Owners of home pools want a floor and walls that stay clean without a robot, a cable or a second pump. A consumer pool brand wants a suction-side automatic pool cleaner: a head on the end of the floating hose, driven only by the water that the existing filter pump draws. It has to wander over the floor, climb the walls, come back down from the water line, and not wind up its hose. It lives in chlorinated water and in full sun. When it blocks or wears, the owner opens it at the poolside.

It sells in the middle of the market. Cost matters, but a head that stalls comes back to the shop, so reliable running comes first.

A contract injection moulder makes it and assembles it by hand. He has no unscrewing moulds and doesn't handle lead.

| Need | Target or limit |
|---|---|
| Yearly volume | 30,000 |
| Width, for the carton | 500 mm at most |
| Height as it stands, without hose | 320 mm at most |
| Mass, dry | 1.8 kg at most |
| Pump flow at which it must run | 60 L/min |
| Suction it must stand | 0.35 bar |
| Hose | push-on cuff, 38.1 mm (1.5 inch) bore |
| Clear way from its inlet to the hose | 8 mm |
| Pool depth | 3 m |
| Opening, clearing, changing worn parts | by hand, no tools |

---

**What the water can do**

At 0.35 bar and 60 L/min the pump offers 35,000 Pa x 0.001 m³/s = 35 W. The hose end sets the pull at full suction: 0.035 N/mm² over a 38.5 mm spigot (1,164 mm²) is 41 N. Every piece in the path from hose to foot has to carry that, several times a second.

I look at three drives. A turbine with 8 mm clear on both sides of a 38 mm passage is only 22 mm across, so much of the water goes past it. A larger one still needs gears and shafts kept free of grit. A hinged flapper is simpler, but it knocks on a hard seat, and one stone there stops it. I choose a soft tube that shuts itself: a silicone diaphragm with a flattened waist, 34 x 10 mm inside when open. A stone that fits the passage pushes the wall aside.

The chamber round the diaphragm is open to the hose through the gap between an inner and an outer tube. It therefore feels the pressure at the inner tube's end. At 60 L/min the waist (267 mm²) runs at 3.7 m/s and the 23 mm tube end at 2.4 m/s. Without losses the waist lies 7.0 - 2.9 = 4.1 kPa below the chamber. With losses I expect rather more than 2 kPa, and about 1 kPa to shut it; both need a tank test. The walls close, the column stops and jolts the head toward the hose, pressure evens out, and the rubber opens.

Shut flat, the waist is about 42 mm wide: half its mid-wall girth, 40 mm, plus a 2 mm wall. The sleeve round it is 43.6 mm there, so the folds stay clear.

**Holding on to a wall**

A soft disc spreads the suction. At 438 mm over its fins it fits the carton with room for the fins to spring. I estimate 40 N of hold at this flow. At a friction of 0.3 that gives 12 N along a wall, against about 2.6 N of weight in water plus the hose's drag. A disc of half the diameter has a quarter of the area; at the same pressure it would give 3 N, which is too little.

Thirty-six skids under the sheet keep a 1.4 mm film of water open, so it can't seal itself to the floor. The fins rise to 26 mm and meet a low edge as a ramp. The disc is TPU, gated through a film round its hub that is then cut out of the bore.

The hub runs loose on the footpad, with 0.6 mm all round, so the head can turn while the disc stays put. Nothing drives this joint. The hub is stretched 11% over the 108 mm sole, and two posts above keep it down.

The footpad, also TPU, stands on a slotted ring. Seven slots are 8.5 mm high and the one on the hose side is 12 mm, together about 1,300 mm². Its lip wraps the body's flange and pulls off by hand.

**The lean of the tube**

The tube is 357 mm long from its origin over the foot. At 50 degrees the tip would stand 330 mm high, over the limit. At 30 degrees the tube's underside would be 59 mm above the floor where the weight's frame reaches 64 mm. Forty degrees gives 288 mm and leaves room for the weight.

To bring the head back down I put a float high and a weight low, about 140 mm apart in height. The float displaces some 80 ml and lifts about 50 g net. The ballast is 32 ml of sintered steel, about 220 g, or 188 g in water. Lead in the same pocket would give some 330 g in water, but this maker doesn't handle it. The float's lift alone, 0.5 N x 140 mm, gives 70 N mm when the head lies on its side.

Body tube, float strap, wings and weight frame are one ASA moulding, because each joint saved is one less to crack in the sun. The float is two welded shells. The ballast is sealed with epoxy powder, potted in its pocket and closed by two welded caps.

**A hose that mustn't wind up**

The whole valve is a cassette that turns in the body with the hose. On a plain washer the 41 N pull costs 41 x 0.2 x 22 mm = 180 N mm of drag. On balls, taking 0.02, it costs 18. So the outer tube's flange bears on twelve 3.5 mm acetal balls between two grooved washers, 3.4 N a ball. The washers are alike on both faces and can't go in the wrong way up.

When the hose pushes instead, the sleeve's cone runs in the inlet plate's funnel, after 1 mm of end play. The nose turns in the plate with a 0.35 mm gap. That leaks through about 49 mm² beside 1,300 mm² of inlet, so I fit no seal.

A hand nut holds the cassette in. Its square-type thread is 58 mm across with 3 mm pitch, and three turns free it. An O-ring behind the thread drags in the body's mouth so that the pulses can't work the nut loose.

The threads follow the maker's tools. The nut's and the outer tube's are outside threads and come out of split cavities. The sleeve's inside thread is only 1 mm deep, in PP, and strips off its core. The body's is deeper and in stiffer ASA, so it is milled after moulding. That costs an operation on every body.

Inner tube and sleeve are PP; rings, clip, cage and washers are acetal. I buy the balls and two EPDM O-rings. There are no cables, and the only hose is the owner's.

**Putting it together and taking it apart**

The float halves are welded through the strap. One cap is welded on, the ballast potted, and the second cap welded. The inlet plate snaps into the body by two side buttons, which hold it while the footpad is off.

The retaining ring goes on the diaphragm's neck and the inner tube in up to its collar. This valve enters the sleeve from the nose. A slit locating ring clicks onto the inner tube, and the outer tube, with its bearing and clip, screws in over it. The cassette slides into the body and the nut follows. Footpad and disc go on last.

The owner reverses this: nut off, cassette out, outer tube unscrewed, inner tube pushed back to free the locating ring. I estimate 50 N for that push.

**Against the brief**

- Volume: moulding met on single-cavity tools; at an assumed minute a shot, most run 500 hours a year, and those for the washers and cage rings, two to a head, 1,000. The hours for hand assembly and for milling the bodies are still to be worked out.
- Width: met, 438 mm of 500. Height: met, 288 mm of 320.
- Mass: met by estimate, 1.5 kg of 1.8; to be weighed.
- Running at 60 L/min: to be tested.
- 0.35 bar: steady loads are low, 3.4 N a ball, 41 N / 550 mm² = 0.07 N/mm² on three turns of the nut's thread and 0.035 x 18.7 / 1.9 = 0.3 N/mm² in the outer tube's wall; ASA yields near 40. The foot's soft lip, which takes 26 N of lift, the diaphragm's life, and how far the jolts go over 41 N are to be tested.
- Hose: met. The spigot is 38.5 mm where the cuff grips and stretches it by 0.4 mm.
- 8 mm way: met from the foot's slots on. The lowest slots are 8.5 mm, the open waist 10 mm, the inner tube 20.7 mm at its narrowest.
- 3 m depth: the float's shell, 1.8 mm at its crown, carries 0.03 N/mm² easily: even at a 100 mm radius it buckles only near 0.3 x 2,000 x (1.8 / 100)² = 0.19 N/mm². Its weld needs a leak test.
- Service by hand: to be tested, above all the 50 N push and whether fingers can take off the bearing's clip.
- Wandering, climbing, return from the water line, free hose: to be tested.
- Chlorine and sun: to be tested, above all the acetal, which strong chlorine attacks.
- Price: not costed; tools, bought parts and labour have to be priced before release.

Some weak spots stay open. A coarse stone reaches the inlet only through one of the disc's six 9 mm holes, and must lift the soft sheet a little on the way; the sheet has to stand higher there. The steel trim is lighter than lead would be; if the head doesn't come down, float and ballast must grow. The head leans toward its weight on the soft foot, which needs a harder TPU if that spoils its running. Only close gaps keep grit from the bearing, and water is its only lubricant; if sand stiffens it in a trial, it must get a wiper ring.

design.py (build123d, millimetres) builds the pieces and their assembly, and ends with product, the parts list, where each made piece names the folder of its shop programs. Its other words: bodies: what moves as one, the first standing still; joins: how the copies of a body hold; joints: a tree, each at 0 in the pose drawn; holds_by: the pair that keeps a setting, or hand, or load; order: each copy with the way it comes from, and how far; show: about six seconds of the product at work; comes_out: pulls right out; limbs: a latch, tab or flap that bends as part of its piece; yearly: how many are made in a year; spec: the ratings, loads, sizes and flows of such a product. Part 1 of 2:

FILE: design.py
"""Head of a suction-side diaphragm pool cleaner."""

import functools
import math
from itertools import accumulate

from build123d import *


DRAFT = math.tan(math.radians(1))
CORE_DRAFT = math.tan(math.radians(0.55))
ON_FLOOR = (Align.CENTER, Align.CENTER, Align.MIN)

# The tube's axis leans toward the hose. A station is a distance along it, from just over the foot.
TILT = 40
AXIS_AT = (15, 0, 46)
TUBE = Location(AXIS_AT, (0, 90 - TILT, 0))
FLOOR = TUBE.inverse()
MOUTH = -17
NOSE = -11
SOCKET_TOP = 31
LEDGE = 136
CASSETTE_TOP = LEDGE + 21
BODY_TOP = 178
RACE = 189
NUT_TOP = 242
TIP = 357
END_PLAY = 1  # of the cassette, between its seat in the inlet plate and its bearing

# Finned disc: sections as (radius, height)
FINS = 36
DISC_TURN = 7
DISC_BORE_R = 48.6
NOTCH_R, TONGUE_R, FIN_R = 155, 192, 219
NOTCH_W, TONGUE_W = 4, 6.5
FIN_H, FIN_TIP_H, FIN_T, FIN_DRAFT = 26, 20.5, 3.6, 2
HUB_Z0, HUB_Z1, HUB_R = 11.5, 16.5, 63
CONE_R, SKIM_R, FILM = 87, 130, 1.4  # from SKIM_R outward, ribs hold the sheet a film of water off the floor
DISC_TOP = [(HUB_R + 0.6, 14.4), (CONE_R, 9.4), (CONE_R + 1.2, 8.6), (SKIM_R, 4.4), (NOTCH_R, 4.1), (172, 2.8), (TONGUE_R + 2, 2.2)]
DISC_UNDER = [(TONGUE_R + 2, 0), (170, 0), (NOTCH_R + 2, FILM), (SKIM_R, FILM), (CONE_R + 3, 5.1), (78, 8.2), (62, 11.3), (60, 13), (56, 13), (55, HUB_Z0)]
SKID_R0, SKID_R1, SKID_W = CONE_R + 3, NOTCH_R - 1, 2
HOLE_GROUPS = 6
BIG_HOLE_D, SMALL_HOLE_D = 9, 5.5
BIG_HOLES = [(81, 30)]  # radius, angle within a group
SMALL_HOLES = [(94, 0), (119, 0), (143, -10), (143, 10)]

# Footpad: half of the rim's opening as (x, y)
OPENING = [(63, 0), (61, 36), (21, 53), (-19, 50), (-48, 23), (-48.5, 0)]
RIM_W, RIM_Z0, RIM_Z1 = 10.5, 34, 46
PLATE_Z0, FLANGE_Z0, FLANGE_Z1 = 37.5, 39.5, 42.5
LIP, FRONT_TAB_X, REAR_TAB_W = 4, 48, 32  # the tabs of the body's flange reach so far under the rim
NECK_R, NECK_WALL = 48, 4.5
SOLE_R0, SOLE_R, SOLE_H = 47, 54, HUB_Z0 - 1
SLOTS, SLOT, MAIN_SLOT, SLOT_SIDE = 8, (12, 8.5), (30, 12), 20  # width at the roof, height; lean of the sides
POST_X, POST_W, POST_Y, POST_Z = 12, 15, 60.5, 18
NOTCH_AT, NOTCH_SIZE = (63, 48), (6, 9)

# Body tube: rows as (station, slant, radius across, radius up, shift up)
SHANK = [(-85, 15, 37.2, 37.2, 0), (23, 15, 36.4, 36.4, 0)]
SHROUD = [(25, 15, 37.4, 37.5, 0.7), (48, 9, 36.3, 36.3, 0.2), (72, 3, 35.3, 35.3, 0), (98, 0, 34.5, 34.5, 0),
          (130, 0, 33.3, 33.3, 0), (156, 0, 32.3, 32.3, 0), (BODY_TOP, 0, 30.8, 30.8, 0)]
# The shroud's edge rises to a peak on the tube's back: rows as (station, half width, height over the axis)
PEAK = [(30, 6, 35.6), (36, 10, 39.4), (42, 11, 39.2), (48, 11, 38), (54, 10, 36.8), (60, 9, 35.7), (66, 8, 34.9)]
PEAK_FOOT = 30

# Threads are right-handed; the male one is smaller by the play
THREAD_PLAY, FLANK_PLAY = 0.3, 0.3
FLANK, SQUARE_FLANK = math.tan(math.radians(30)), math.tan(math.radians(5))
NUT_THREAD, NUT_PITCH, NUT_DEPTH, NUT_GRIP, NUT_TURNS = 58, 3, 1.4, 16, 3
NUT_FOOT = BODY_TOP - NUT_GRIP
NUT_RIDGE = NUT_FOOT + 1.2
THREAD_TOP = NUT_RIDGE + NUT_TURNS * NUT_PITCH
CORES_MEET = (NUT_FOOT + THREAD_TOP) / 2
GROOVE_START, GROOVE_TURNS = NUT_RIDGE - 2 * NUT_PITCH, NUT_TURNS + 3
MOUTH_BORE_R = NUT_THREAD / 2 + 0.1
BORE = [(35, -100), (33.8, 22), (32.8, 72), (30.7, 130), (29.4, NUT_FOOT - 3)]
# The bore is eased at both sides of the flange, to press the buttons in: rows as (height over the floor, radius across, radius up)
LEAD_IN = [(FLANGE_Z0 - 0.5, 36.3, 33), (FLANGE_Z1 + 1, 33.6, 32)]

# Bands of the body, seen from the side: rows as (x, z, half width)
BAND_EDGE_R = 1.15
LOOP = [(101, 153, 9), (89, 160.5, 9), (74, 158, 7), (57, 153.3, 6.5), (40, 152.2, 6.5), (24, 154.2, 7), (11.5, 158.5, 7.5), (6, 163, 8),
        (4.8, 168.5, 8.5), (8, 174.5, 8), (16.5, 179.8, 7.5), (31, 184.8, 7), (50, 186.9, 7), (68, 185.3, 8), (84, 181.3, 12.5),
        (98, 175.8, 17.5), (110, 170, 22.5)]
COLLAR = [(119, 165.3, 27.5), (128, 160, 32.5), (139, 153.5, 35.5), (149, 146.5, 34.5), (158.5, 138.5, 29), (166.5, 129, 19.5), (172.5, 117, 12.5)]
STRUT = [(176.5, 101, 9.5), (177.5, 84, 9.5), (175, 64, 12.5), (170, 46, 19.5)]
POD = [(165, 33, 24.3), (159.2, 20, 25), (152, 11.5, 25), (143, 8.1, 25), (134, 7.7, 25), (122.7, 11.6, 25), (116.8, 21.7, 25),
       (114.2, 35, 25), (111.6, 48, 25.3), (107.5, 64, 26.5)]
KNEE = [(102, 75.5, 29), (95.5, 85.5, 32), (92, 94, 35), (94, 102.5, 37), (100, 110.5, 37.5), (112, 123.5, 36.5), (123, 135, 34), (134, 146, 29.5)]
# A wing's rows go on with the half width at its root, and how far it sweeps out there.
WING = [(137, 147, 29.5, 24, 0.5), (121, 136.5, 34.5, 28, 1.5), (101, 123.5, 38.5, 30, 3), (74, 106, 42.5, 29.5, 4.5), (48, 90, 46, 28, 5.5),
        (36, 82.5, 47.5, 27, 6), (30.5, 76.5, 48, 28, 6), (31.5, 70.5, 48, 30.5, 4.5), (38, 68.5, 47, 32.5, 2), (55, 71.5, 43.5, 31.5, 1),
        (76, 75.5, 37.5, 26, 1), (99.7, 79, 28.3, 14, 0.2)]
POD_ROOF = [(107.4, 64.3, 24.6), (122, 58, 24.4), (137, 50, 24.2), (150, 41.5, 23.8), (164.8, 32.6, 23.4)]
POD_RIBS = [[(118, 59.8, 23), (120.5, 48, 23)], [(133, 52.2, 23), (135.5, 42.8, 23)]]
LOOP_END = [(84.5, 160.7, 7.2), (85.5, 170.5, 9), (83.5, 181.4, 10.5)]
SPINE = [(85.5, 181.2, 4.5), (91, 180.3, 5), (99, 176.9, 5.5), (110, 171.6, 6), (121, 165.6, 6)]
GUSSET = [(89, 160.4, 7.6), (99, 175.4, 13)]
WEB_T = 2.6
BRACE_LOW = [(116, 90.5), (132, 74), (149, 57.5), (158, 46), (162, 34.2)]
BRACE_HIGH = [(174, 82), (167, 69.5), (156.5, 67), (148, 72.5), (143, 83), (140, 98), (139.5, 110)]

# Weight chamber and button window: corners as (x, z, radius)
CHAMBER = [(114, 48, 2.2), (121.5, 10.2, 15), (148, 10.2, 5.5), (143, 38.5, 6)]
CHAMBER_WALL = [(111.1, 51, 0), (119.6, 7.9, 17), (143, 8.1, 0), (150.6, 10.8, 0), (145, 40.3, 8)]
CHAMBER_HALF = 24
CAP_CROWN = 1
CAP_SEAT, CAP_LEDGE, CAP_WALL, CAP_PLAY = 21, 0.9, 2, 0.1
CAP_BOTTOM = CHAMBER[2][1] + CAP_PLAY - CHAMBER_HALF * DRAFT
CAP_GATE_X, CAP_GATE_W = 139.5, 2.5  # a land on the cap's lower bevel takes the gate, so that its scar stays out of the rebate
BALLAST_PLAY, BALLAST_EDGE = 0.2, 0.3  # the play is filled with epoxy
WELD_RIDGE_W, WELD_RIDGE_H = 0.6, 0.4  # the energy director of an ultrasonic weld, drawn as moulded
BUTTON = [(-3, 46, 1.2), (27, 46, 6), (31.5, 62.5, 6.5), (11, 59, 22)]
BUTTON_R, BUTTON_PLAY = 35.3, 0.4

# Float: its outline from the side as (x, z)
EGG = [(7.7, 167.5), (12.7, 161), (24.5, 156.9), (40, 154.9), (57, 156), (73, 160.5), (80.5, 164.5), (82.4, 171), (78.5, 178.8), (67.5, 182.6),
       (50, 184.2), (31.3, 182.1), (16, 176.5)]
EGG_PEAK, EGG_HALF_W, EGG_FULLNESS = (46, 162.5), 34, 2.1
EGG_SHOULDER, EGG_SPIGOT_WALL, EGG_WALL, EGG_TONGUE = 1.4, 2.1, 1.8, 1
EGG_RIM = WEB_T / 2 + 0.1

# Inlet plate
PLATE_MIDDLE, PLATE_GROW, PLATE_ROUND = (PLATE_Z0 + FLANGE_Z0) / 2, -1.5, 15
SOCKET_R, FUNNEL_R, FUNNEL_RISE, SOCKET_OUT_R = 22.75, 24.7, 1.4, 25.1
SKIRT_TOP, SKIRT_R, ROOF, ROOF_T = 46, 31.2, -17.5, 2.2
SKIRT = [(35, -100), (33.4, 22), (33.05, SKIRT_TOP - 1), (32.6, SKIRT_TOP)]  # outside, as (radius, station), 0.2 to 0.4 under the bore
GUIDES, GUIDE_T = 4, 1.2
TONGUE_X0, TONGUE_X1, TONGUE_ROOT, TONGUE_Z, TONGUE_GAP = -13, 7, 40, BUTTON[0][1] - 1.2, 1.5

# Diaphragm: rows as (length, half width, half height), inside
DIAPHRAGM_L, DIAPHRAGM_WALL = 150, 2
WAIST = [(20, 14, 14), (34, 14.2, 13.2), (54, 15.4, 9.8), (76, 16.6, 6.2), (96, 17, 5), (112, 16.2, 7.4), (124, 13.7, 11.4), (132, 12.7, 12.7)]
MOUTH_R, MOUTH_HOOK, SEAL_R, SEAL_RINGS = 21.9, 1.2, 19.2, 3
NECK_OUT_R, RING_Z, RING_W, RING_R, RING_T = 16.6, 140, 5, 14.7, 2.2
WAIST_RIBS, WAIST_RIB_PITCH, WAIST_RIB_T, WAIST_RIB_Z = 6, 4.2, 2, 100

# Inner tube and locating ring
INNER_R, INNER_WALL, INNER_GRIP = 13, 1.5, 17
INNER_START = MOUTH + DIAPHRAGM_L - INNER_GRIP
INNER_L = TIP - 3 - INNER_START
BARB_H, BARB_AT, STOP_R, BEAD_H = 0.25, 3.5, 15.5, 0.8
TOOTH_Z, TOOTH_R, LOCATOR_BORE_R = 23.5, INNER_R + 0.1, INNER_R + BEAD_H + 0.15
LOCATOR_R, LOCATOR_T, LOCATOR_H, LOCATOR_WALL, LOCATOR_SLIT, LOCATOR_PLAY = 23.1, 2.2, 27, 1.6, 3, 0.25
LUGS, LUG_W, LUG_FIN_T = 6, 7, 1.6

# Cassette sleeve and outer tube
CASSETTE_THREAD, CASSETTE_PITCH, CASSETTE_DEPTH, CASSETTE_GRIP, CASSETTE_TURNS = 49, 3, 1, 11, 2.5
NOSE_PLAY, NOSE_BORE_R, SLEEVE_R, COLLAR_R = 0.35, 18.5, 24.1, 26.6
BELL = LEDGE + LOCATOR_T + 0.3
BELL_RIDGE = BELL + 1.4
BELL_BORE = [(22.1, BELL), (21.2, BELL + 6), (21, CASSETTE_TOP + 2), (17, CASSETTE_TOP + 15)]
ORING_D, ORING_CORD, ORING_AT = 45, 2, CASSETTE_TOP - 4
FLANGE_T = 2.5
JOURNAL_R, PIPE_R = 19.25, 18.7
# The spigot takes the 38.1 mm (1.5 inch) cuff of a cleaner hose, and stretches it by 0.4: rows as (diameter, distance from the tip)
SPIGOT = [(38.5, 55), (38.5, 32), (38.1, 25), (36.8, 15), (34.3, 0.6), (33.3, 0)]
TIP_BORE_R, STEADIES, STEADY_L, STEADY_T = 15, 3, 30, 1.4
BANDS, BAND_AT, BAND_PITCH, BAND_W = 3, 249, 14, 7

# Thrust bearing
BALLS, BALL_D, TRACK_R = 12, 3.5, 22.2
RACE_R0, RACE_R1, RACE_T = 19.5, 24.8, 2
CAGE_T, CAGE_PINS, CAGE_PIN_D, CAGE_SHEAR = 1.1, 3, 1.6, 0.2
GATE_FLAT = 0.6  # a flat on the rims of washers and cage rings keeps the gate's scar off the nut's bore
GROOVE_R, GROOVE_DEPTH = 2, 0.3
BALL_AT = RACE + RACE_T - GROOVE_DEPTH + BALL_D / 2
SEAT = 2 * BALL_AT - RACE + 0.03
CLIP_R, CLIP_W, CLIP_SLIT, CLIP_AT, CLIP_PLAY = 20.3, 3, 3, SEAT + 0.6, 0.1

# Nut: outside as (radius, station)
NUT = [(30.7, BODY_TOP + 0.9), (28.1, 208), (22.6, NUT_TOP - 2)]
NUT_BORE_R, NUT_EYE_R = 25.3, 19.55
FLUTES, FLUTE_W, FLUTE_DEPTH, FLUTE_START = 12, 5.5, 1.5, 3
NUT_RIB_T, NUT_PRELOAD = 1.4, 0.04
# An O-ring in a groove behind the thread drags in the body's mouth, so that the pulses can't work the nut loose.
NUT_RING_D, NUT_RING_SEAT_R, NUT_RING_AT = 54, MOUTH_BORE_R - 0.8 * ORING_CORD, BODY_TOP - 2.6


def station(s, turn=0):
    """The place of a piece that lies on the tube's axis."""
    return TUBE * Pos(0, 0, s) * Rot(0, 0, turn)


def profile(points):
    """A sketch through (radius, z) points, to be revolved about Z."""
    return Face(Wire.make_polygon([(r, 0, z) for r, z in points]))


def turned(points):
    with BuildPart() as solid:
        revolve(profile(points))
    return solid.part.solid()


def helical(section, pitch, z, turns):
    """A section of (radius, height) points carried round a right-hand helix that begins at height z on the -y side."""
    radius = section[0][0]
    return Pos(0, 0, z) * Rot(0, 0, -90) * Solid.sweep(profile(section), Edge.make_helix(pitch, pitch * turns, radius), is_frenet=True)


def male_ridge(d, pitch, depth, z, turns):
    """The ridge of an outside thread. It begins and ends on the parting of its mould, the plane x = 0."""
    crest_r, half = d / 2 - THREAD_PLAY, pitch / 4 - depth / 2 * FLANK
    root_r, root_half = crest_r - depth - 0.3, half + (depth + 0.3) * FLANK
    return helical([(crest_r, -half), (crest_r, half), (root_r, root_half), (root_r, -root_half)], pitch, z, turns)


def square_section(crest_r, root_r, play=0.0):
    """The section of the body's groove, or with play of the nut's ridge, whose upper flank bears when it is drawn tight."""
    crest, root = (NUT_PITCH / 4 + (NUT_THREAD / 2 - r) * SQUARE_FLANK for r in (crest_r, root_r))
    return [(crest_r, play - crest), (crest_r, crest - play / 15), (root_r, root - play / 15), (root_r, play - root)]


def female_section(d, pitch, depth):
    """The section of an inside thread. Drawn tight, its lower flank bears on the male ridge."""
    crest_r, half = d / 2 - depth, pitch / 4 - (depth / 2 - THREAD_PLAY) * FLANK - 0.02
    root_r, root_half = d / 2 + 0.3, half + (depth + 0.3) * FLANK
    return [(crest_r, -half), (root_r, -root_half), (root_r, root_half - FLANK_PLAY), (crest_r, half - FLANK_PLAY)]


def outline(corners, inset=0.0):
    """A closed wire in XY through anticlockwise (x, y, radius) corners, moved in by inset."""
    points = [Vector(*c[:2]) for c in corners]
    arcs = []
    for k, corner in enumerate(corners):
        a = (points[k] - points[k - 1]).normalized()
        b = (points[(k + 1) % len(points)] - points[k]).normalized()
        turn = math.atan2(a.cross(b).Z, a.dot(b))
        inward = Vector(-a.Y - b.Y, a.X + b.X).normalized()
        at = points[k] + inward * (inset / math.cos(turn / 2))
        radius = max(corner[2] - math.copysign(1, turn) * inset, 0.3) if corner[2] else 0
        reach, rise = radius * abs(math.tan(turn / 2)), math.copysign(radius, turn) * (1 / math.cos(turn / 2) - 1)
        arcs.append((at - a * reach, at + inward * rise, at + b * reach))
    edges = []
    for corner, arc, following in zip(corners, arcs, arcs[1:] + arcs[:1]):
        edges += [Edge.make_three_point_arc(*arc)] if corner[2] else []
        edges.append(Edge.make_line(arc[2], following[0]))
    return Wire(edges)


def across(corners, rows):
    """A side-view outline carried across the robot through (y, inset) rows."""
    return Solid.make_loft([Plane.XZ.offset(-y) * outline(corners, inset) for y, inset in rows], ruled=True)


def foot_outline(grow, radius=0):
    """The rim's opening, grown outward."""
    half = [(x, y, radius if y else 0) for x, y in OPENING]
    return outline(half + [(x, -y, r) for x, y, r in half[-2:0:-1]], -grow)


def flange_face():
    """The body's flange: the rim's opening, and two tabs under its lip. The front one, which the hose lifts, runs round both corners."""
    end_x = FRONT_TAB_X + POST_Y * DRAFT
    with BuildSketch() as flange:
        Polygon((FRONT_TAB_X, 0), (end_x, -POST_Y), (2 * NECK_R, -POST_Y), (2 * NECK_R, POST_Y), (end_x, POST_Y), align=None)
        with Locations(OPENING[-1]):
            Rectangle(4 * LIP, REAR_TAB_W)
        add(Face(foot_outline(LIP, 2)), mode=Mode.INTERSECT)
        add(Face(foot_outline(0, 2)))
    return Pos(0, 0, FLANGE_Z0) * flange.sketch.face()


def level(z):
    """The plane at a height over the floor, seen from the tube."""
    return Plane(FLOOR * Pos(0, 0, z))


def level_station(z, x=0.0):
    """The station at which a line x under the tube's axis reaches a height over the floor."""
    return (z - AXIS_AT[2] + x * math.cos(math.radians(TILT))) / math.sin(math.radians(TILT))


def weld_ridge(section, inset, y, way):
    """An energy director that stands on the face at y and points along way. section(y, inset) gives the seam's outline."""
    rows = [(y - way * 0.1, WELD_RIDGE_W / 2), (y + way * WELD_RIDGE_H, 0.04)]
    outer, inner = (Solid.make_loft([section(at, inset + side * half) for at, half in rows], ruled=True) for side in (-1, 1))
    return outer.cut(inner)


def strip(rows, section, pace=1.0):
    """A solid along a side-view curve. section gives a row's outline as runs of (y, out) points; each run is lofted into one face."""
    points = [Vector(x, 0, z) for x, z, *_ in rows]
    chords = [b - a for a, b in zip(points, points[1:])]
    knots = [0.0, *accumulate(chord.length ** pace for chord in chords)]
    ways = [a / a.length ** 2 + b / b.length ** 2 for a, b in zip(chords[:1] + chords, chords + chords[-1:])]
    planes = [Plane(at, x_dir=(0, 1, 0), z_dir=way) for at, way in zip(points, ways)]
    faces = []
    for run in zip(*(section(*row[2:]) for row in rows)):
        rails = [Edge.make_spline([plane.from_local_coords(p) for plane, p in zip(planes, rail)], parameters=knots) for rail in zip(*run)]
        faces.append(Shell.make_loft([Wire([rail]) for rail in rails]).face())
    for plane in (planes[0], planes[-1]):
        off = lambda edge: sum(abs(plane.to_local_coords(edge @ u).Z) for u in (0, 0.5, 1))
        faces.append(Face(Wire([min(face.edges(), key=off) for face in faces[:len(section(*rows[0][2:]))]])))
    return Solid(Shell(faces))


def round_edge(half):
    """The run of points round a strip's edge, half from the middle plane."""
    r = BAND_EDGE_R
    return [(half - r + r * math.sin(math.radians(a)), r * math.cos(math.radians(a))) for a in (5, 47.5, 90, 132.5, 175)]


def band_section(half):
    """A flat section with round edges, which thins toward both of them for draft."""
    edge, middle = round_edge(half), BAND_EDGE_R + (half - BAND_EDGE_R) * DRAFT
    runs = [[(0, middle), edge[0]], edge, [edge[-1], (0, -middle)]]
    return runs + [[(-y, -out) for y, out in run] for run in runs]


def wing_section(half, root, sweep):
    """A wall that stands out from the tube; its outer face sweeps into it."""
    edge, base = round_edge(half), BAND_EDGE_R + (half - root) * DRAFT * 1.5
    outer = [(root + (edge[-1][0] - root) * k, -BAND_EDGE_R - (base - BAND_EDGE_R) * (1 - k) - sweep * (1 - k) ** 3) for k in (0.67, 0.33, 0)]
    return [edge, [edge[-1], *outer], [outer[-1], (root, base)], [(root, base), edge[0]]]


def band(rows):
    return strip(rows, band_section)


def web(*curves):
    """A plate in the middle plane, bounded by side-view curves that straight lines join."""
    curves = [[Vector(p[0], -WEB_T / 2, p[1]) for p in curve] for curve in curves]
    edges = []
    for curve, following in zip(curves, curves[1:] + curves[:1]):
        edges += [Edge.make_spline(curve)] if len(curve) > 1 else []
        edges.append(Edge.make_line(curve[-1], following[0]))
    return Solid.extrude(Face(Wire(edges)), (0, WEB_T, 0))


def egg_section(y, inset=0.0, size=1.0):
    """The float's outline at y, moved in by inset and shrunk toward its peak."""
    peak, points = Vector(*EGG_PEAK), [Vector(*p) for p in EGG]
    rim = Edge.make_spline(points, periodic=True)
    moved = [p + Vector(0, 0, inset).cross(rim.tangent_at(p)) for p in points]
    knots = [0.0]
    for a, b in zip(points, points[1:] + points[:1]):
        knots.append(knots[-1] + (b - a).length)
    return Plane.XZ.offset(-y) * Wire([Edge.make_spline([peak + (p - peak) * size for p in moved], periodic=True, parameters=knots)])


def egg_dome(y0, y1, inset):
    """Half of the float's form, from its rim at y0 to its peak at y1."""
    sections = []
    for angle in range(0, 85, 12):
        rise, size = (f(math.radians(angle)) ** (2 / EGG_FULLNESS) for f in (math.sin, math.cos))
        sections.append(egg_section(y0 + (y1 - y0) * rise, inset, size * (1 - 0.03 * rise)))
    return Solid.make_loft(sections + [Vertex(EGG_PEAK[0], y1, EGG_PEAK[1])])


def tube_section(s, slant, across_r, up_r, shift):
    plane = Plane.XY.offset(s).rotated((0, slant, 0))
    plane = Plane((-shift, 0, s), x_dir=plane.x_dir, z_dir=plane.z_dir)
    return Wire([Edge.make_ellipse(up_r / math.cos(math.radians(slant)), across_r, plane, 20, 380)])


@functools.cache
def body_tube():
    """The solid tube of the body, standing on its flange."""
    with BuildPart() as tube:
        add(Solid.make_loft([tube_section(*row) for row in SHANK + SHROUD[:1]], ruled=True))
        add(Solid.make_loft([tube_section(*row) for row in SHROUD]))
        add(Solid.make_loft([Wire([Edge.make_ellipse(half, high - PEAK_FOOT, Plane((-PEAK_FOOT, 0, s), x_dir=(0, 1, 0)), 270, 630)]) for s, half, high in PEAK]))
        split(bisect_by=level(FLANGE_Z0), keep=Keep.TOP)
    return tube.part


@functools.cache
def body_bore():
    """The room in the body as moulded, from under its flange to over its mouth. A cone leads the cassette into the thread's band."""
    minor_r = NUT_THREAD / 2 - NUT_DEPTH
    with BuildPart() as bore:
        revolve(profile([(0, BORE[0][1]), *BORE, (minor_r + 0.05, NUT_FOOT), (minor_r, CORES_MEET), (minor_r + 0.05, THREAD_TOP - 0.6),
                         (MOUTH_BORE_R - 0.02, THREAD_TOP + 0.6), (MOUTH_BORE_R + 0.02, BODY_TOP - 0.8), (MOUTH_BORE_R + 0.4, BODY_TOP),
                         (MOUTH_BORE_R + 1.1, BODY_TOP + 60), (0, BODY_TOP + 60)]))
        add(Solid.make_loft([tube_section(level_station(z), TILT - 90, *radii, 0) for z, *radii in LEAD_IN], ruled=True))
    return bore.part


@functools.cache
def body_outside():
    """The body before its bore is cored out."""
    with BuildPart() as flange:
        extrude(flange_face(), FLANGE_Z1 - FLANGE_Z0, dir=(0, 0, 1))
        with BuildSketch(Plane.YZ):
            Polygon((-NECK_R * 2, 0), (NECK_R * 2, 0), (NECK_R * 2, FLANGE_Z1 - NECK_R * 2 * CORE_DRAFT), (0, FLANGE_Z1),
                    (-NECK_R * 2, FLANGE_Z1 - NECK_R * 2 * CORE_DRAFT), align=None)
        extrude(amount=NECK_R * 2, both=True, mode=Mode.INTERSECT)
    wing, reach = strip(WING, wing_section, 0.5), CHAMBER_HALF + 4
    with BuildPart() as pod:
        add(band(POD_ROOF))
        add([band(rows) for rows in POD_RIBS])
        add(across(CHAMBER_WALL, [(-CHAMBER_HALF, CHAMBER_HALF * DRAFT), (0, 0), (CHAMBER_HALF, CHAMBER_HALF * DRAFT)]))
        add(web(STRUT + POD, POD_ROOF[1:-1], BRACE_LOW[::-1], BRACE_HIGH[::-1]))
        add(across(CHAMBER, [(y, CAP_LEDGE - abs(y) * DRAFT) for y in (-reach, 0, reach)]), mode=Mode.SUBTRACT)
        # Each cap is welded on the ledge of a rebate.
        for side in (1, -1):
            add(across(CHAMBER, [(side * y, -y * DRAFT) for y in (CAP_SEAT, reach)]), mode=Mode.SUBTRACT)
    with BuildPart() as cradle:
        add(web(LOOP, [(LOOP[-1][0] + 4, LOOP[-1][1] - 6)]))
        add([band(LOOP_END), band(GUSSET)])
        extrude(Face(egg_section(0, EGG_SHOULDER - 0.15)), WEB_T, both=True, mode=Mode.SUBTRACT)
    with BuildPart() as body:
        add(body_tube())
        add(FLOOR * flange.part)
        for side in (1, -1):
            add(FLOOR * across(BUTTON, [(side * 25, -BUTTON_PLAY), (side * 45, -BUTTON_PLAY - 20 * DRAFT)]), mode=Mode.SUBTRACT)
        add([FLOOR * wing, FLOOR * wing.mirror(Plane.XZ)])
        # One band runs round the float, over the tube, down the strut, round the weight and up into the wings.
        add(FLOOR * band(LOOP + COLLAR + STRUT + POD + KNEE))
        add([FLOOR * pod.part, FLOOR * cradle.part])
        add(FLOOR * band(SPINE))
    return body.part


def make_body():
    with BuildPart() as body:
        add(body_outside())
        add(body_bore(), mode=Mode.SUBTRACT)
        groove = square_section(NUT_THREAD / 2, NUT_THREAD / 2 - NUT_DEPTH - 0.3)
        add([helical(groove, NUT_PITCH, GROOVE_START + k * NUT_PITCH, 1) for k in range(GROOVE_TURNS)], mode=Mode.SUBTRACT)
    return body.part


def make_finned_disc():
    with BuildPart() as fin:
        with BuildSketch(Plane.XZ):
            Polygon((NOTCH_R - 4, FILM + 1), (TONGUE_R - 0.6, 0.5), (FIN_R, FIN_TIP_H), (FIN_R, FIN_H), (NOTCH_R - 2, FILM + 1.6), align=None)
        extrude(amount=FIN_T, both=True)
        fillet(fin.edges().filter_by(Axis.Y).group_by(Axis.X)[-1], 2)
        with BuildSketch(Plane.YZ):
            Trapezoid(FIN_T, FIN_H + 1, 90 - FIN_DRAFT, align=(Align.CENTER, Align.MIN))
        extrude(amount=FIN_R + 1, mode=Mode.INTERSECT)
    # Water sweeps in from the notches between the skids, which keep the holes open when the sheet is sucked down.
    with BuildPart() as skid:
        rise = dict(DISC_UNDER)[SKID_R0]
        with BuildSketch(Plane.XZ):
            Polygon((SKID_R0, rise + 0.5), (SKID_R0 + 4, rise - FILM - 0.3), (SKIM_R, 0), (SKID_R1 - 4, 0), (SKID_R1, FILM + 0.5), (SKIM_R, FILM + 0.5), align=None)
        extrude(amount=SKID_W / 2, both=True)
    with BuildPart() as disc:
        revolve(profile([(DISC_BORE_R + 0.8, HUB_Z0), (DISC_BORE_R, HUB_Z0 + 0.8), (DISC_BORE_R + 0.05, HUB_Z1 - 0.8), (DISC_BORE_R + 1, HUB_Z1),
                    (HUB_R - 0.8, HUB_Z1), (HUB_R, HUB_Z1 - 0.8), *DISC_TOP, *DISC_UNDER]))
        pitch, edge = 360 / FINS, []
        for k in range(FINS):
            tongue, notch = Rot(0, 0, k * pitch), Rot(0, 0, (k + 0.5) * pitch)
            edge += [(*tuple((tongue * Pos(TONGUE_R, y)).position)[:2], 0) for y in (-TONGUE_W / 2, TONGUE_W / 2)]
            edge.append((*tuple((notch * Pos(NOTCH_R - NOTCH_W, 0)).position)[:2], NOTCH_W / 2))
        extrude(Face(outline(edge)), FIN_H, dir=(0, 0, 1), both=True, mode=Mode.INTERSECT)
        with PolarLocations(0, FINS):
            add(fin.part)
        with PolarLocations(0, FINS, pitch / 2):
            add(skid.part)
        with BuildSketch():
            for d, holes in ((BIG_HOLE_D, BIG_HOLES), (SMALL_HOLE_D, SMALL_HOLES)):
                for radius, angle in holes:
                    with PolarLocations(radius, HOLE_GROUPS, angle):
                        Circle(d / 2)
        extrude(amount=FIN_H, both=True, mode=Mode.SUBTRACT)
    return disc.part


def sole_slots():
    """The ways in through the sole. The main one leads, on the hose's side."""
    with BuildPart() as slots:
        for k in range(SLOTS):
            width, height = SLOT if k else MAIN_SLOT
            with BuildSketch(Plane.YZ.rotated((0, 0, k * 360 / SLOTS)).offset(NECK_R - 12)):
                with Locations((0, -1)):
                    Trapezoid(width + 2 * (height + 1) * math.tan(math.radians(SLOT_SIDE)), height + 1, 90 - SLOT_SIDE, align=(Align.CENTER, Align.MIN))
            extrude(amount=SOLE_R - NECK_R + 14)
    return slots.part


def tube_relief():
    """Where the rim makes room for the body's tube."""
    with BuildPart() as relief:
        add(TUBE * Solid.make_cylinder(SHANK[-1][2] + 0.8, 70))
        split(bisect_by=Plane.XY.offset(FLANGE_Z0 + 1), keep=Keep.TOP)
    return relief.part


def make_footpad():
    with BuildPart() as rim:
        extrude(Face(Pos(0, 0, RIM_Z0) * foot_outline(RIM_W, 1)), RIM_Z1 - RIM_Z0, dir=(0, 0, 1))
        fillet(rim.edges().group_by(Axis.Z)[-1], 4)
        fillet(rim.edges().group_by(Axis.Z)[0], 2.5)
    with BuildPart() as foot:
        add(rim.part)
        bore_r = NECK_R - NECK_WALL
        revolve(profile([(0, 0), (SOLE_R - 3, 0), (SOLE_R, 4), (SOLE_R, SOLE_H - 0.5), (NECK_R, SOLE_H), (NECK_R, RIM_Z0 + 1), (0, RIM_Z0 + 1)]))
        # The posts keep the disc's hub down in its track.
        with BuildSketch(Plane.XZ):
            with Locations((POST_X, POST_Z)):
                Rectangle(POST_W, RIM_Z0 + 3 - POST_Z, align=(Align.CENTER, Align.MIN))
        extrude(amount=POST_Y, both=True, taper=0.6)
        revolve(profile([(0, 0), (SOLE_R0 + 1, 0), (SOLE_R0, 4), (bore_r - 0.3, SOLE_H - 1), (bore_r + 0.3, PLATE_Z0 + 1), (0, PLATE_Z0 + 1)]), mode=Mode.SUBTRACT)
        # The recess takes the inlet plate and the body's flange, whose tabs are worked in under the lip.
        add(Solid.make_loft([Pos(0, 0, PLATE_Z0) * foot_outline(0.02), Pos(0, 0, RIM_Z1 + 1) * foot_outline(0.2)], ruled=True), mode=Mode.SUBTRACT)
        extrude(flange_face(), FLANGE_Z1 - FLANGE_Z0, dir=(0, 0, 1), mode=Mode.SUBTRACT)
        add(tube_relief(), mode=Mode.SUBTRACT)
        with Locations(*[(NOTCH_AT[0], side * NOTCH_AT[1], RIM_Z0 - 1) for side in (1, -1)]):
            Box(*NOTCH_SIZE, RIM_Z1, align=ON_FLOOR, mode=Mode.SUBTRACT)
        with BuildSketch(Plane.XY.offset(PLATE_Z0 + 1)):
            with Locations((POST_X, NECK_R + 0.7), (POST_X, -NECK_R - 0.7)):
                RectangleRounded(POST_W - 7, 6, 1.5)
        extrude(amount=POST_Z + 4 - PLATE_Z0 - 1, taper=1, mode=Mode.SUBTRACT)
        add(sole_slots(), mode=Mode.SUBTRACT)
    return foot.part


def socket_r(s):
    """The radius of the socket's bore at a station. It narrows toward the floor as the cassette's nose does."""
    return SOCKET_R + (s - SOCKET_TOP) * CORE_DRAFT


def funnel_station(r):
    """Where the funnel at the socket's top has radius r."""
    return SOCKET_TOP - (FUNNEL_R - r) * FUNNEL_RISE


def skirt_solid():
    """The inlet plate's spigot in the body, before it is cored."""
    return turned([(0, SKIRT[0][1]), *SKIRT, (0, SKIRT_TOP)])


def skirt_inside():
    """The room in the skirt over the roof, before the socket and the guides stand in it."""
    foot_r = SKIRT_R - (SKIRT_TOP - ROOF) * CORE_DRAFT
    return turned([(0, ROOF), (foot_r, ROOF), (SKIRT_R, SKIRT_TOP - 1.6), (SKIRT_R + 0.9, SKIRT_TOP), (0, SKIRT_TOP)])


def plate_hollow(grow=0.0):
    """The recess under the roof, into which the diaphragm's mouth opens."""
    r, top = SKIRT_R + 0.2 + grow, ROOF - ROOF_T + grow
    return turned([(0, top - 50), (r + 50 * CORE_DRAFT, top - 50), (r, top), (0, top)])


def tongue_prism(side, x0, x1, z, foot, top, draft):
    """A side-view outline carried out through the skirt: from x0 to x1 across it, over the height z and the station foot, up to the station top."""
    corner = (foot - level_station(z)) * math.tan(math.radians(TILT))
    corners = [(x0, foot, 0), (corner, foot, 0), (x1, level_station(z, x1), 0), (x1, top, 0), (x0, top, 0)]
    y0, y1 = SOCKET_OUT_R + 1, 2 * NECK_R
    return across(corners, [(side * y0, 0), (side * y1, (y0 - y1) * draft)])


def tongue_window(side):
    """The room round a tongue, down to the plate and the roof."""
    return tongue_prism(side, TONGUE_X0 - TONGUE_GAP, TONGUE_X1 + TONGUE_GAP, FLANGE_Z0 - 0.05, ROOF - 0.05, TONGUE_ROOT, CORE_DRAFT)


def tongue_slot(side):
    """The slot that frees a tongue on three sides."""
    return tongue_window(side).cut(tongue_prism(side, TONGUE_X0, TONGUE_X1, TONGUE_Z, ROOF + 2 * TONGUE_GAP, SKIRT_TOP, -CORE_DRAFT))


def make_inlet_plate():
    """It roofs the foot's suction chamber, and is closed but for the socket, in which the cassette's nose turns."""
    fall = (SKIRT_TOP - ROOF) * CORE_DRAFT
    # Four guides and the funnel lead the nose into the socket.
    with BuildPart() as guide:
        for s, t in ((ROOF - 1, GUIDE_T + 2 * fall), (SKIRT_TOP, GUIDE_T)):
            with BuildSketch(Plane.XY.offset(s)):
                Rectangle(SKIRT_R + 1, t, align=(Align.MIN, Align.CENTER))
        loft()
    with BuildPart() as moat:
        add(skirt_inside())
        revolve(profile([(0, ROOF), (SOCKET_OUT_R + (SOCKET_TOP - ROOF) * DRAFT, ROOF), (SOCKET_OUT_R, SOCKET_TOP), (0, SOCKET_TOP)]), mode=Mode.SUBTRACT)
        split(bisect_by=level(FLANGE_Z0), keep=Keep.TOP)
        with PolarLocations(0, GUIDES, 180 / GUIDES):
            add(guide.part, mode=Mode.SUBTRACT)
    with BuildPart() as skirt:
        add(skirt_solid())
        split(bisect_by=level(PLATE_MIDDLE), keep=Keep.TOP)
        add(moat.part, mode=Mode.SUBTRACT)
        revolve(profile([(0, SOCKET_TOP), (SOCKET_OUT_R + 0.1, SOCKET_TOP), (SKIRT_R + 0.2, SKIRT_TOP - 1.6), (SKIRT_R + 1.05, SKIRT_TOP + 0.1), (0, SKIRT_TOP + 0.1)]), mode=Mode.SUBTRACT)
    with BuildPart() as buttons:
        revolve(profile([(SKIRT_R + 1, -30), (BUTTON_R + 0.2, -30), (BUTTON_R, 12), (SKIRT_R + 1, 24)]))
        add(FLOOR * across(BUTTON, [(-45, 0), (45, 0)]), mode=Mode.INTERSECT)
    with BuildPart() as plate:
        reach = (FLANGE_Z0 - PLATE_Z0) / 2 / math.sin(math.radians(TILT))
        extrude(Face(FLOOR * Pos(0, 0, PLATE_MIDDLE) * foot_outline(PLATE_GROW, PLATE_ROUND)), reach, dir=(0, 0, 1), both=True)
        add(skirt.part)
        # Each button stands on a tongue of the skirt. They latch the plate, and so keep the cassette in, while the footpad is off.
        add([tongue_slot(side) for side in (1, -1)], mode=Mode.SUBTRACT)
        add(buttons.part)
        add(plate_hollow(), mode=Mode.SUBTRACT)
        revolve(profile([(0, 2 * ROOF), (socket_r(2 * ROOF), 2 * ROOF), (SOCKET_R, funnel_station(SOCKET_R)), (FUNNEL_R + 1, funnel_station(FUNNEL_R + 1)),
                         (0, funnel_station(FUNNEL_R + 1))]), mode=Mode.SUBTRACT)
    return plate.part


def float_half(tongue):
    """Half of the float. Its spigot passes through the loop's web and is welded to its twin, with a tongue or in a rebate."""
    step = EGG_SHOULDER + EGG_SPIGOT_WALL / 2
    with BuildPart() as shell:
        add(egg_dome(EGG_RIM, EGG_HALF_W, 0))
        extrude(Face(egg_section(0, EGG_SHOULDER)), EGG_RIM, dir=(0, 1, 0))
        if tongue:
            extrude(Face(egg_section(0, step + 0.05)), EGG_TONGUE, dir=(0, -1, 0))
        else:
            extrude(Face(egg_section(0, step - 0.05)), EGG_TONGUE + 0.2, dir=(0, 1, 0), mode=Mode.SUBTRACT)
        add(egg_dome(-EGG_TONGUE - 0.5, EGG_HALF_W - EGG_WALL, EGG_SHOULDER + EGG_SPIGOT_WALL), mode=Mode.SUBTRACT)
        if tongue:
            add(weld_ridge(egg_section, (EGG_SHOULDER + step) / 2, 0, -1))
    return shell.part


def make_float_far():
    with BuildPart() as shell:
        add(float_half(tongue=True))
    return shell.part


def make_float_near():
    with BuildPart() as shell:
        add(mirror(float_half(tongue=False), Plane.XZ, mode=Mode.PRIVATE))
    return shell.part


def make_weight_cap_far():
    edge, face = CHAMBER_HALF, CHAMBER_HALF + CAP_CROWN
    with BuildPart() as cap:
        add(across(CHAMBER, [(CAP_SEAT, CAP_PLAY - CAP_SEAT * DRAFT), (edge, CAP_PLAY - edge * DRAFT), (face, 1.2)]))
        with Locations((CAP_GATE_X, edge, CAP_BOTTOM)):
            Box(CAP_GATE_W, CAP_CROWN, CAP_WALL, align=(Align.CENTER, Align.MIN, Align.MIN))
        add(across(CHAMBER, [(CAP_SEAT - 1, CAP_WALL), (face - CAP_WALL, CAP_WALL + 0.2)]), mode=Mode.SUBTRACT)
        add(weld_ridge(lambda y, inset: Plane.XZ.offset(-y) * outline(CHAMBER, inset), (CAP_PLAY + CAP_LEDGE) / 2 - CAP_SEAT * DRAFT, CAP_SEAT, -1))
    return cap.part


def make_weight_cap_near():
    with BuildPart() as cap:
        add(mirror(make_weight_cap_far(), Plane.XZ, mode=Mode.PRIVATE))
    return cap.part


def make_ballast():
    half, inset = CAP_SEAT - BALLAST_PLAY, CAP_LEDGE + BALLAST_PLAY
    with BuildPart() as ballast:
        add(across(CHAMBER, [(y, inset) for y in (BALLAST_EDGE - half, half - BALLAST_EDGE)]))
        # The chamfers end in a flat, which leaves the punches a land.
        for side in (1, -1):
            add(across(CHAMBER, [(side * (half - BALLAST_EDGE), inset + 0.2), (side * half, inset + 0.2 + BALLAST_EDGE)]))
            # A boss fills the hollow of each cap.
            add(across(CHAMBER, [(side * half, CAP_WALL + BALLAST_PLAY), (side * (CHAMBER_HALF + CAP_CROWN - CAP_WALL - BALLAST_PLAY), CAP_WALL + BALLAST_PLAY + 0.3)]))
    return ballast.part


def waist(wall):
    """The flattened part of the diaphragm, grown by wall."""
    return Solid.make_loft([Wire([Edge.make_ellipse(a + wall, b + wall, Plane.XY.offset(z))]) for z, a, b in WAIST])


def diaphragm_bore():
    (z0, r0, _), (z1, r1, _) = WAIST[0], WAIST[-1]
    with BuildPart() as bore:
        revolve(profile([(0, 0), (r0 + 3, 0), (r0 + 1.2, 2), (r0 + 0.5, 5), (r0, z0), (0, z0)]))
        add(waist(0))
        revolve(profile([(0, z1), (r1, z1), (r1, DIAPHRAGM_L - 1), (r1 + 1, DIAPHRAGM_L), (0, DIAPHRAGM_L)]))
    return bore.part


def diaphragm_outside():
    (z0, r0, _), (z1, r1, _) = WAIST[0], WAIST[-1]
    flange, root_r = NOSE - MOUTH, NOSE_BORE_R - 0.6
    rings = [(r, flange + 2 + 3 * k + dz) for k in range(SEAL_RINGS) for r, dz in ((root_r, 0), (SEAL_R, 0.7), (SEAL_R, 1.3), (root_r, 2))]
    with BuildPart() as ribs:
        with Locations((0, 0, WAIST_RIB_Z)):
            with GridLocations(WAIST_RIB_PITCH, 1, WAIST_RIBS, 1):
                Box(WAIST_RIB_T, 2 * NECK_OUT_R, z1 + 2 - WAIST_RIB_Z, align=ON_FLOOR)
        revolve(profile([(0, WAIST_RIB_Z), (5, WAIST_RIB_Z), (NECK_OUT_R - 1.5, WAIST_RIB_Z + 9), (NECK_OUT_R - 0.4, z1 + 2), (0, z1 + 2)]), mode=Mode.INTERSECT)
    with BuildPart() as skin:
        # The thick flange hooks over the bevelled end of the sleeve, so that suction can't draw it in.
        revolve(profile([(0, 0), (MOUTH_R - 2.4, 0), (MOUTH_R, 3.8), (MOUTH_R, flange + MOUTH_HOOK), (MOUTH_R - 0.4, flange + MOUTH_HOOK), (NOSE_BORE_R + 0.6, flange),
                         (root_r, flange), *rings, (root_r, z0 - 3), (r0 + DIAPHRAGM_WALL, z0), (0, z0)]))
        add(waist(DIAPHRAGM_WALL))
        revolve(profile([(0, z1), (r1 + DIAPHRAGM_WALL, z1), (NECK_OUT_R, z1 + 1.5), (NECK_OUT_R, RING_Z), (RING_R, RING_Z), (RING_R, RING_Z + RING_W),
                    (NECK_OUT_R - 0.6, RING_Z + RING_W), (NECK_OUT_R - 0.6, DIAPHRAGM_L - 2), (RING_R, DIAPHRAGM_L), (0, DIAPHRAGM_L)]))
        add(ribs.part)
    return skin.part


def make_diaphragm():
    with BuildPart() as diaphragm:
        add(diaphragm_outside())
        add(diaphragm_bore(), mode=Mode.SUBTRACT)
    return diaphragm.part


def make_retaining_ring():
    r0, r1, h = RING_R, RING_R + RING_T, RING_W - 0.2
    with BuildPart() as ring:
        revolve(profile([(r0 + 0.5, 0), (r1 - 0.05, 0), (r1, h / 2), (r1 - 0.05, h), (r0 + 0.5, h), (r0 + 0.05, h - 0.5), (r0, h / 2), (r0 + 0.05, 0.5)]))
    return ring.part


def inner_tube_cores():
    """The bore's two halves, which meet in the middle."""
    end_r, middle = INNER_R - INNER_WALL, INNER_L / 2
    middle_r = end_r - middle * CORE_DRAFT
    return [turned([(0, z), (end_r, z), (middle_r, middle), (0, middle)]) for z in (0, INNER_L)]


def make_inner_tube():
    stop, tooth = LEDGE - INNER_START, LEDGE - INNER_START + TOOTH_Z
    # The low, smooth barb sits behind the retaining ring, and the diaphragm's neck ends at the collar.
    spigot = [(INNER_R - 0.7, 0), (INNER_R + BARB_H - 0.05, BARB_AT - 0.5), (INNER_R + BARB_H - 0.05, BARB_AT + 0.5), (INNER_R - 0.05, BARB_AT + 2), (INNER_R + 0.06, INNER_GRIP)]
    # The locating ring stands on the collar, and its tooth snaps under the one bead.
    collar = [(STOP_R, INNER_GRIP), (STOP_R, stop - 0.2), (LOCATOR_BORE_R, stop), (LOCATOR_BORE_R, stop + 1.5), (INNER_R, stop + 3.5)]
    bead = [(INNER_R, tooth + 0.35), (INNER_R + BEAD_H, tooth + 0.35 + BEAD_H), (INNER_R + BEAD_H, tooth + 1.5), (INNER_R, tooth + 3.1)]
    with BuildPart() as tube:
        revolve(profile([(0, 0), *spigot, *collar, *bead, (INNER_R, INNER_L - 1.5), (INNER_R - 0.6, INNER_L), (0, INNER_L)]))
        add(inner_tube_cores(), mode=Mode.SUBTRACT)
    return tube.part


def make_locating_ring():
    """A slit hub that stands out of the sleeve, and is pushed on until it clicks; pushing the inner tube back frees it again.
    Its lugs lie between the sleeve's ledge and the outer tube's bell, in which it can open by only a third of its tooth."""
    fall, hub_r = TOOTH_Z * CORE_DRAFT, LOCATOR_BORE_R + LOCATOR_WALL
    edge = [(r - LOCATOR_PLAY, s - LEDGE) for r, s in BELL_BORE[:3]]
    with BuildPart() as lug:
        with BuildSketch(Plane.XZ):
            Polygon((hub_r - 0.5, 1), (edge[0][0], 1), *edge, (hub_r + 3, LOCATOR_H), (hub_r - 0.5, LOCATOR_H), align=None)
        extrude(amount=LUG_FIN_T, both=True)
        with BuildSketch(Plane.YZ):
            Trapezoid(LUG_FIN_T, LOCATOR_H + 1, 90 - math.degrees(CORE_DRAFT), align=(Align.CENTER, Align.MIN))
        extrude(amount=LOCATOR_R, mode=Mode.INTERSECT)
        with BuildSketch():
            Circle(LOCATOR_R)
            with Locations((hub_r - 0.5, 0)):
                Rectangle(LOCATOR_R, LUG_W, align=(Align.MIN, Align.CENTER), mode=Mode.INTERSECT)
        extrude(amount=LOCATOR_T)
    with BuildPart() as ring:
        revolve(profile([(LOCATOR_BORE_R + fall + 0.3, 0), (hub_r + fall + 0.05, 0), (hub_r, LOCATOR_H), (LOCATOR_BORE_R + 0.05, LOCATOR_H),
                         (LOCATOR_BORE_R, TOOTH_Z + 0.3 + LOCATOR_BORE_R - TOOTH_R), (TOOTH_R, TOOTH_Z + 0.3), (TOOTH_R, TOOTH_Z - 0.3),
                         (LOCATOR_BORE_R, TOOTH_Z - 2.1), (LOCATOR_BORE_R + fall, 0.5)]))
        # The gaps between the lugs carry the hose's pressure to the chamber round the diaphragm.
        with PolarLocations(0, LUGS, 180 / LUGS):
            add(lug.part)
        with BuildSketch(Plane.YZ):
            Trapezoid(LOCATOR_SLIT, LOCATOR_H, 90 + math.degrees(CORE_DRAFT), align=(Align.CENTER, Align.MIN))
        extrude(amount=LOCATOR_R, mode=Mode.SUBTRACT)
    return ring.part


def cassette_bore():
    """The sleeve's inside as (radius, station), from the nose up."""
    thread_r = CASSETTE_THREAD / 2
    return [(NOSE_BORE_R, NOSE), (NOSE_BORE_R + 0.15, NOSE + 14), (19.7, NOSE + 18), (19.95, SOCKET_TOP - 2), (21.4, SOCKET_TOP + 3), (22.35, LEDGE),
            (thread_r - 0.2, LEDGE), (thread_r + 0.1, CASSETTE_TOP - 1.2), (thread_r + 0.6, CASSETTE_TOP)]


def make_cassette_sleeve():
    # The shoulder is a cone like the funnel, on which it runs, wet, when the hose pushes.
    shoulder = [(r, funnel_station(r) + END_PLAY) for r in (SLEEVE_R, SOCKET_R - NOSE_PLAY)]
    nose = [(socket_r(NOSE) - NOSE_PLAY, NOSE + MOUTH_HOOK), (MOUTH_R - 0.4, NOSE + MOUTH_HOOK), (NOSE_BORE_R + 0.6, NOSE)]
    outside = [(COLLAR_R, CASSETTE_TOP), (COLLAR_R - 0.25, LEDGE - 1), (SLEEVE_R + 0.9, LEDGE - 4), *shoulder, *nose]
    with BuildPart() as sleeve:
        revolve(profile([(r, s - NOSE) for r, s in cassette_bore() + outside]))
        # The thread is shallow enough to be stripped off its core.
        add(helical(female_section(CASSETTE_THREAD, CASSETTE_PITCH, CASSETTE_DEPTH), CASSETTE_PITCH, BELL_RIDGE + CASSETTE_PITCH / 2 - NOSE, CASSETTE_TURNS - 0.5))
    return sleeve.part


def outer_tube_bore():
    """The outer tube's inside as (radius, station), from the bell up."""
    return [*BELL_BORE, (TIP_BORE_R + 0.6, TIP - STEADY_L), (TIP_BORE_R, TIP)]

def make_outer_tube():
    thread_r, groove_r, groove = CASSETTE_THREAD / 2, ORING_D / 2 + 0.4, ORING_CORD * 0.68
    root_r, land_r = thread_r - THREAD_PLAY - CASSETTE_DEPTH, thread_r - 0.2
    bands = [(r, BAND_AT + k * BAND_PITCH + ds) for k in range(BANDS)
             for r, ds in ((PIPE_R, 0), (JOURNAL_R, 1), (JOURNAL_R, BAND_W), (PIPE_R, BAND_W + 1))]
    # The flange's back is a cone, which rides up over the body's thread when the cassette is drawn.
    flange = [(COLLAR_R, CASSETTE_TOP + 0.04), (COLLAR_R, CASSETTE_TOP + 1.6), (COLLAR_R - 2, CASSETTE_TOP + 5), (JOURNAL_R + 0.1, CASSETTE_TOP + 16)]
    clip_groove = [(JOURNAL_R, CLIP_AT - 2 * CLIP_PLAY), (PIPE_R, CLIP_AT - CLIP_PLAY), (PIPE_R, CLIP_AT + CLIP_W + CLIP_PLAY), (JOURNAL_R, CLIP_AT + CLIP_W + 1.2 * CLIP_PLAY)]
    outside = [(root_r, BELL), (root_r, BELL + CASSETTE_GRIP - 0.5), (land_r, BELL + CASSETTE_GRIP + 0.3),
               (land_r, ORING_AT - groove - 0.1), (groove_r, ORING_AT - groove), (groove_r, ORING_AT + groove), (land_r, ORING_AT + groove + 0.1),
               (land_r, CASSETTE_TOP - 0.1), *flange, (JOURNAL_R + 0.1, RACE - FLANGE_T - 0.4), (RACE_R1, RACE - FLANGE_T),
               *((r, RACE + (RACE_R0 - r) * DRAFT) for r in (RACE_R1, JOURNAL_R)),
               *clip_groove, (JOURNAL_R, NUT_TOP), (PIPE_R, NUT_TOP + 1), *bands, *((d / 2, TIP - back) for d, back in SPIGOT)]
    # Three ribs steady the inner tube's end, and leave the way for the hose's pressure open.
    with BuildPart() as steady:
        for back, r, t in ((STEADY_L, TIP_BORE_R + 0.8, STEADY_T - 0.6), (8, INNER_R + 0.35, STEADY_T - 0.16), (0, INNER_R + 0.25, STEADY_T)):
            with BuildSketch(Plane.XY.offset(TIP - back - BELL)):
                with Locations((r, 0)):
                    Rectangle(TIP_BORE_R + 1.2 - r, t, align=(Align.MIN, Align.CENTER))
        loft(ruled=True)
    with BuildPart() as tube:
        revolve(profile([(r, s - BELL) for r, s in outside + outer_tube_bore()[::-1]]))
        add(male_ridge(CASSETTE_THREAD, CASSETTE_PITCH, CASSETTE_DEPTH, BELL_RIDGE - BELL, CASSETTE_TURNS))
        with PolarLocations(0, STEADIES):
            add(steady.part)
    return tube.part


def nut_inside():
    """The nut's inside as (radius, station), from the thread up."""
    return [(NUT_BORE_R + 0.4, NUT_FOOT), (NUT_BORE_R, NUT_FOOT + 0.8), (NUT_BORE_R - 0.3, SEAT + 2), (24.7, 210),
            (NUT_EYE_R + 0.05, NUT_TOP - 4), (NUT_EYE_R, NUT_TOP)]


def make_nut():
    root_r, start = NUT_THREAD / 2 - THREAD_PLAY - NUT_DEPTH, NUT_FOOT
    cone = [(r, s - start) for r, s in NUT]
    height = NUT_TOP - start
    # Behind the thread lie the O-ring's groove and a land that centres the nut in the body's mouth.
    land_r, ring, groove = MOUTH_BORE_R - 0.2, NUT_RING_AT - start, ORING_CORD * 0.66
    spigot = [(root_r - 0.4, 0), (root_r, 0.4), (root_r, ring - groove - 1.1), (land_r - 0.1, ring - groove - 0.9), (land_r - 0.1, ring - groove - 0.1),
              (NUT_RING_SEAT_R, ring - groove), (NUT_RING_SEAT_R, ring + groove), (land_r, ring + groove + 0.1), (land_r, NUT_GRIP - NUT_PRELOAD)]
    with BuildPart() as flute:
        crown = Edge.make_three_point_arc(*[(r, 0, z) for r, z in cone])
        u = FLUTE_START / crown.length
        with BuildSketch(Plane(crown @ u, x_dir=(0, -1, 0), z_dir=crown % u)):
            Polygon((-FLUTE_W / 2, -FLUTE_DEPTH), (FLUTE_W / 2, -FLUTE_DEPTH), (FLUTE_W / 2 + FLUTE_DEPTH, 1), (-FLUTE_W / 2 - FLUTE_DEPTH, 1), align=None)
        revolve(axis=Axis(crown.arc_center, (0, -1, 0)), revolution_arc=math.degrees(crown.length / crown.radius))
    with BuildPart() as rib:
        with BuildSketch(Plane.XZ):
            Polygon((CLIP_R + 0.5, SEAT - start), (NUT_BORE_R + 0.5, SEAT - start), (25.6, 210 - start), (NUT_EYE_R + 1.4, height - 6), (NUT_EYE_R + 0.25, height - 6), align=None)
        extrude(amount=NUT_RIB_T, both=True)
        with BuildSketch(Plane.YZ):
            with Locations((0, SEAT - start)):
                Trapezoid(NUT_RIB_T + 2 * (NUT_TOP - SEAT) * CORE_DRAFT, NUT_TOP - SEAT, 90 - 0.55, rotation=180, align=(Align.CENTER, Align.MAX))
        extrude(amount=NUT_BORE_R + 2, mode=Mode.INTERSECT)
    with BuildPart() as nut:
        with BuildSketch(Plane.XZ):
            with BuildLine():
                ThreePointArc(*cone)
                Polyline(cone[2], (cone[2][0] - 1.2, height), *[(r, s - start) for r, s in nut_inside()[::-1]], *spigot,
                         (cone[0][0] - 0.6, NUT_GRIP - NUT_PRELOAD), (cone[0][0] - 0.5, cone[0][1]), cone[0])
            make_face()
        revolve(axis=Axis.Z)
        with PolarLocations(0, FLUTES, 180 / FLUTES):
            add(flute.part, mode=Mode.SUBTRACT)
        # The ribs' ends are the seat of the upper race washer.
        with PolarLocations(0, FLUTES):
            add(rib.part)
        add(helical(square_section(NUT_THREAD / 2 - THREAD_PLAY, root_r - 0.3, FLANK_PLAY), NUT_PITCH, NUT_RIDGE - start, NUT_TURNS))
    return nut.part


def make_race_washer():
    """Grooved on both faces, so that it fits either way up."""
    with BuildPart() as race:
        with BuildSketch(Plane.XZ):
            Polygon((RACE_R0 + 0.25, 0), (RACE_R1, 0), (RACE_R1, RACE_T), (RACE_R0 + 0.25, RACE_T), (RACE_R0, RACE_T - 0.4), (RACE_R0, 0.4), align=None)
            with Locations((TRACK_R, RACE_T - GROOVE_DEPTH + GROOVE_R), (TRACK_R, GROOVE_DEPTH - GROOVE_R)):
                Circle(GROOVE_R, mode=Mode.SUBTRACT)
        revolve(axis=Axis.Z)
        split(bisect_by=Plane.YZ.offset(RACE_R1 - GATE_FLAT), keep=Keep.BOTTOM)
    return race.part


def make_cage_ring():
    """Half of the ball cage. Its pointed pins find the holes of its twin, and their thicker roots are shear welded there."""
    pitch, r = 360 / BALLS, CAGE_PIN_D / 2
    pin = turned([(0, 0.1 - CAGE_T), (r - 0.3, 0.1 - CAGE_T), (r - 0.05, -0.5), (r + CAGE_SHEAR / 2, -0.45), (r + CAGE_SHEAR / 2, 0), (0, 0)])
    with BuildPart() as ring:
        with BuildSketch():
            Circle(RACE_R1)
            Circle(RACE_R0, mode=Mode.SUBTRACT)
            with PolarLocations(TRACK_R, CAGE_PINS, -pitch):
                Circle(r, mode=Mode.SUBTRACT)
        extrude(amount=CAGE_T)
        # The flat lies between two pockets.
        split(bisect_by=Plane.YZ.offset(RACE_R1 - GATE_FLAT), keep=Keep.BOTTOM)
        with PolarLocations(TRACK_R, BALLS, pitch / 2):
            Sphere(BALL_D / 2 + 0.15, mode=Mode.SUBTRACT)
        with PolarLocations(TRACK_R, CAGE_PINS, pitch):
            add(pin)
    return ring.part


def make_bearing_clip():
    """A slit ring in a groove of the outer tube. It keeps the bearing on the tube while the nut is off."""
    with BuildPart() as clip:
        with BuildSketch():
            Circle(CLIP_R)
            Circle(PIPE_R, mode=Mode.SUBTRACT)
            Rectangle(CLIP_R + 1, CLIP_SLIT, align=(Align.MIN, Align.CENTER), mode=Mode.SUBTRACT)
        extrude(amount=CLIP_W)
    return clip.part


def make_ball():
    with BuildPart() as ball:
        Sphere(BALL_D / 2)
    return ball.part


def make_o_ring():
    with BuildPart() as ring:
        Torus((ORING_D + ORING_CORD) / 2, ORING_CORD / 2)
    return ring.part


def make_nut_o_ring():
    with BuildPart() as ring:
        Torus(NUT_RING_SEAT_R + ORING_CORD / 2, ORING_CORD / 2)  # stretched 2% into its groove
    return ring.part


if __name__ == "__main__":
    race, cage_ring, ball = make_race_washer(), make_cage_ring(), make_ball()
    assembly = Compound(children=[
        Rot(0, 0, DISC_TURN) * make_finned_disc(),  # Finned disc-1
        Location() * make_footpad(),  # Footpad-1
        TUBE * make_body(),  # Body-1
        TUBE * make_inlet_plate(),  # Inlet plate-1
        Location() * make_float_far(),  # Float far-1
        Location() * make_float_near(),  # Float near-1
        Location() * make_ballast(),  # Ballast-1
        Location() * make_weight_cap_far(),  # Weight cap far-1
        Location() * make_weight_cap_near(),  # Weight cap near-1
        station(NUT_FOOT) * make_nut(),  # Nut-1
        station(NUT_RING_AT) * make_nut_o_ring(),  # Nut O-ring-1
        station(RACE) * race,  # Race washer-1
        station(SEAT) * Rot(180, 0, 0) * race,  # Race washer-2
        station(BELL) * make_outer_tube(),  # Outer tube-1
        station(CLIP_AT) * make_bearing_clip(),  # Bearing clip-1
        station(NOSE) * make_cassette_sleeve(),  # Cassette sleeve-1
        station(ORING_AT) * make_o_ring(),  # O-ring-1
        station(LEDGE) * make_locating_ring(),  # Locating ring-1
        station(INNER_START) * make_inner_tube(),  # Inner tube-1
        station(MOUTH, 90) * make_diaphragm(),  # Diaphragm-1
        station(MOUTH + RING_Z + 0.1) * make_retaining_ring(),  # Retaining ring-1
        station(BALL_AT) * cage_ring,  # Cage ring-1
        station(BALL_AT) * Rot(180, 0, 0) * cage_ring,  # Cage ring-2
        *[station(BALL_AT, (k + 0.5) * 360 / BALLS) * Pos(TRACK_R, 0, 0) * ball for k in range(BALLS)],  # Ball
    ])

WHITE, ACETAL = "#f2f2f6 plastic", "acetal (POM)"
UP = [math.cos(math.radians(TILT)), 0, math.sin(math.radians(TILT))]
DOWN = [-v for v in UP]
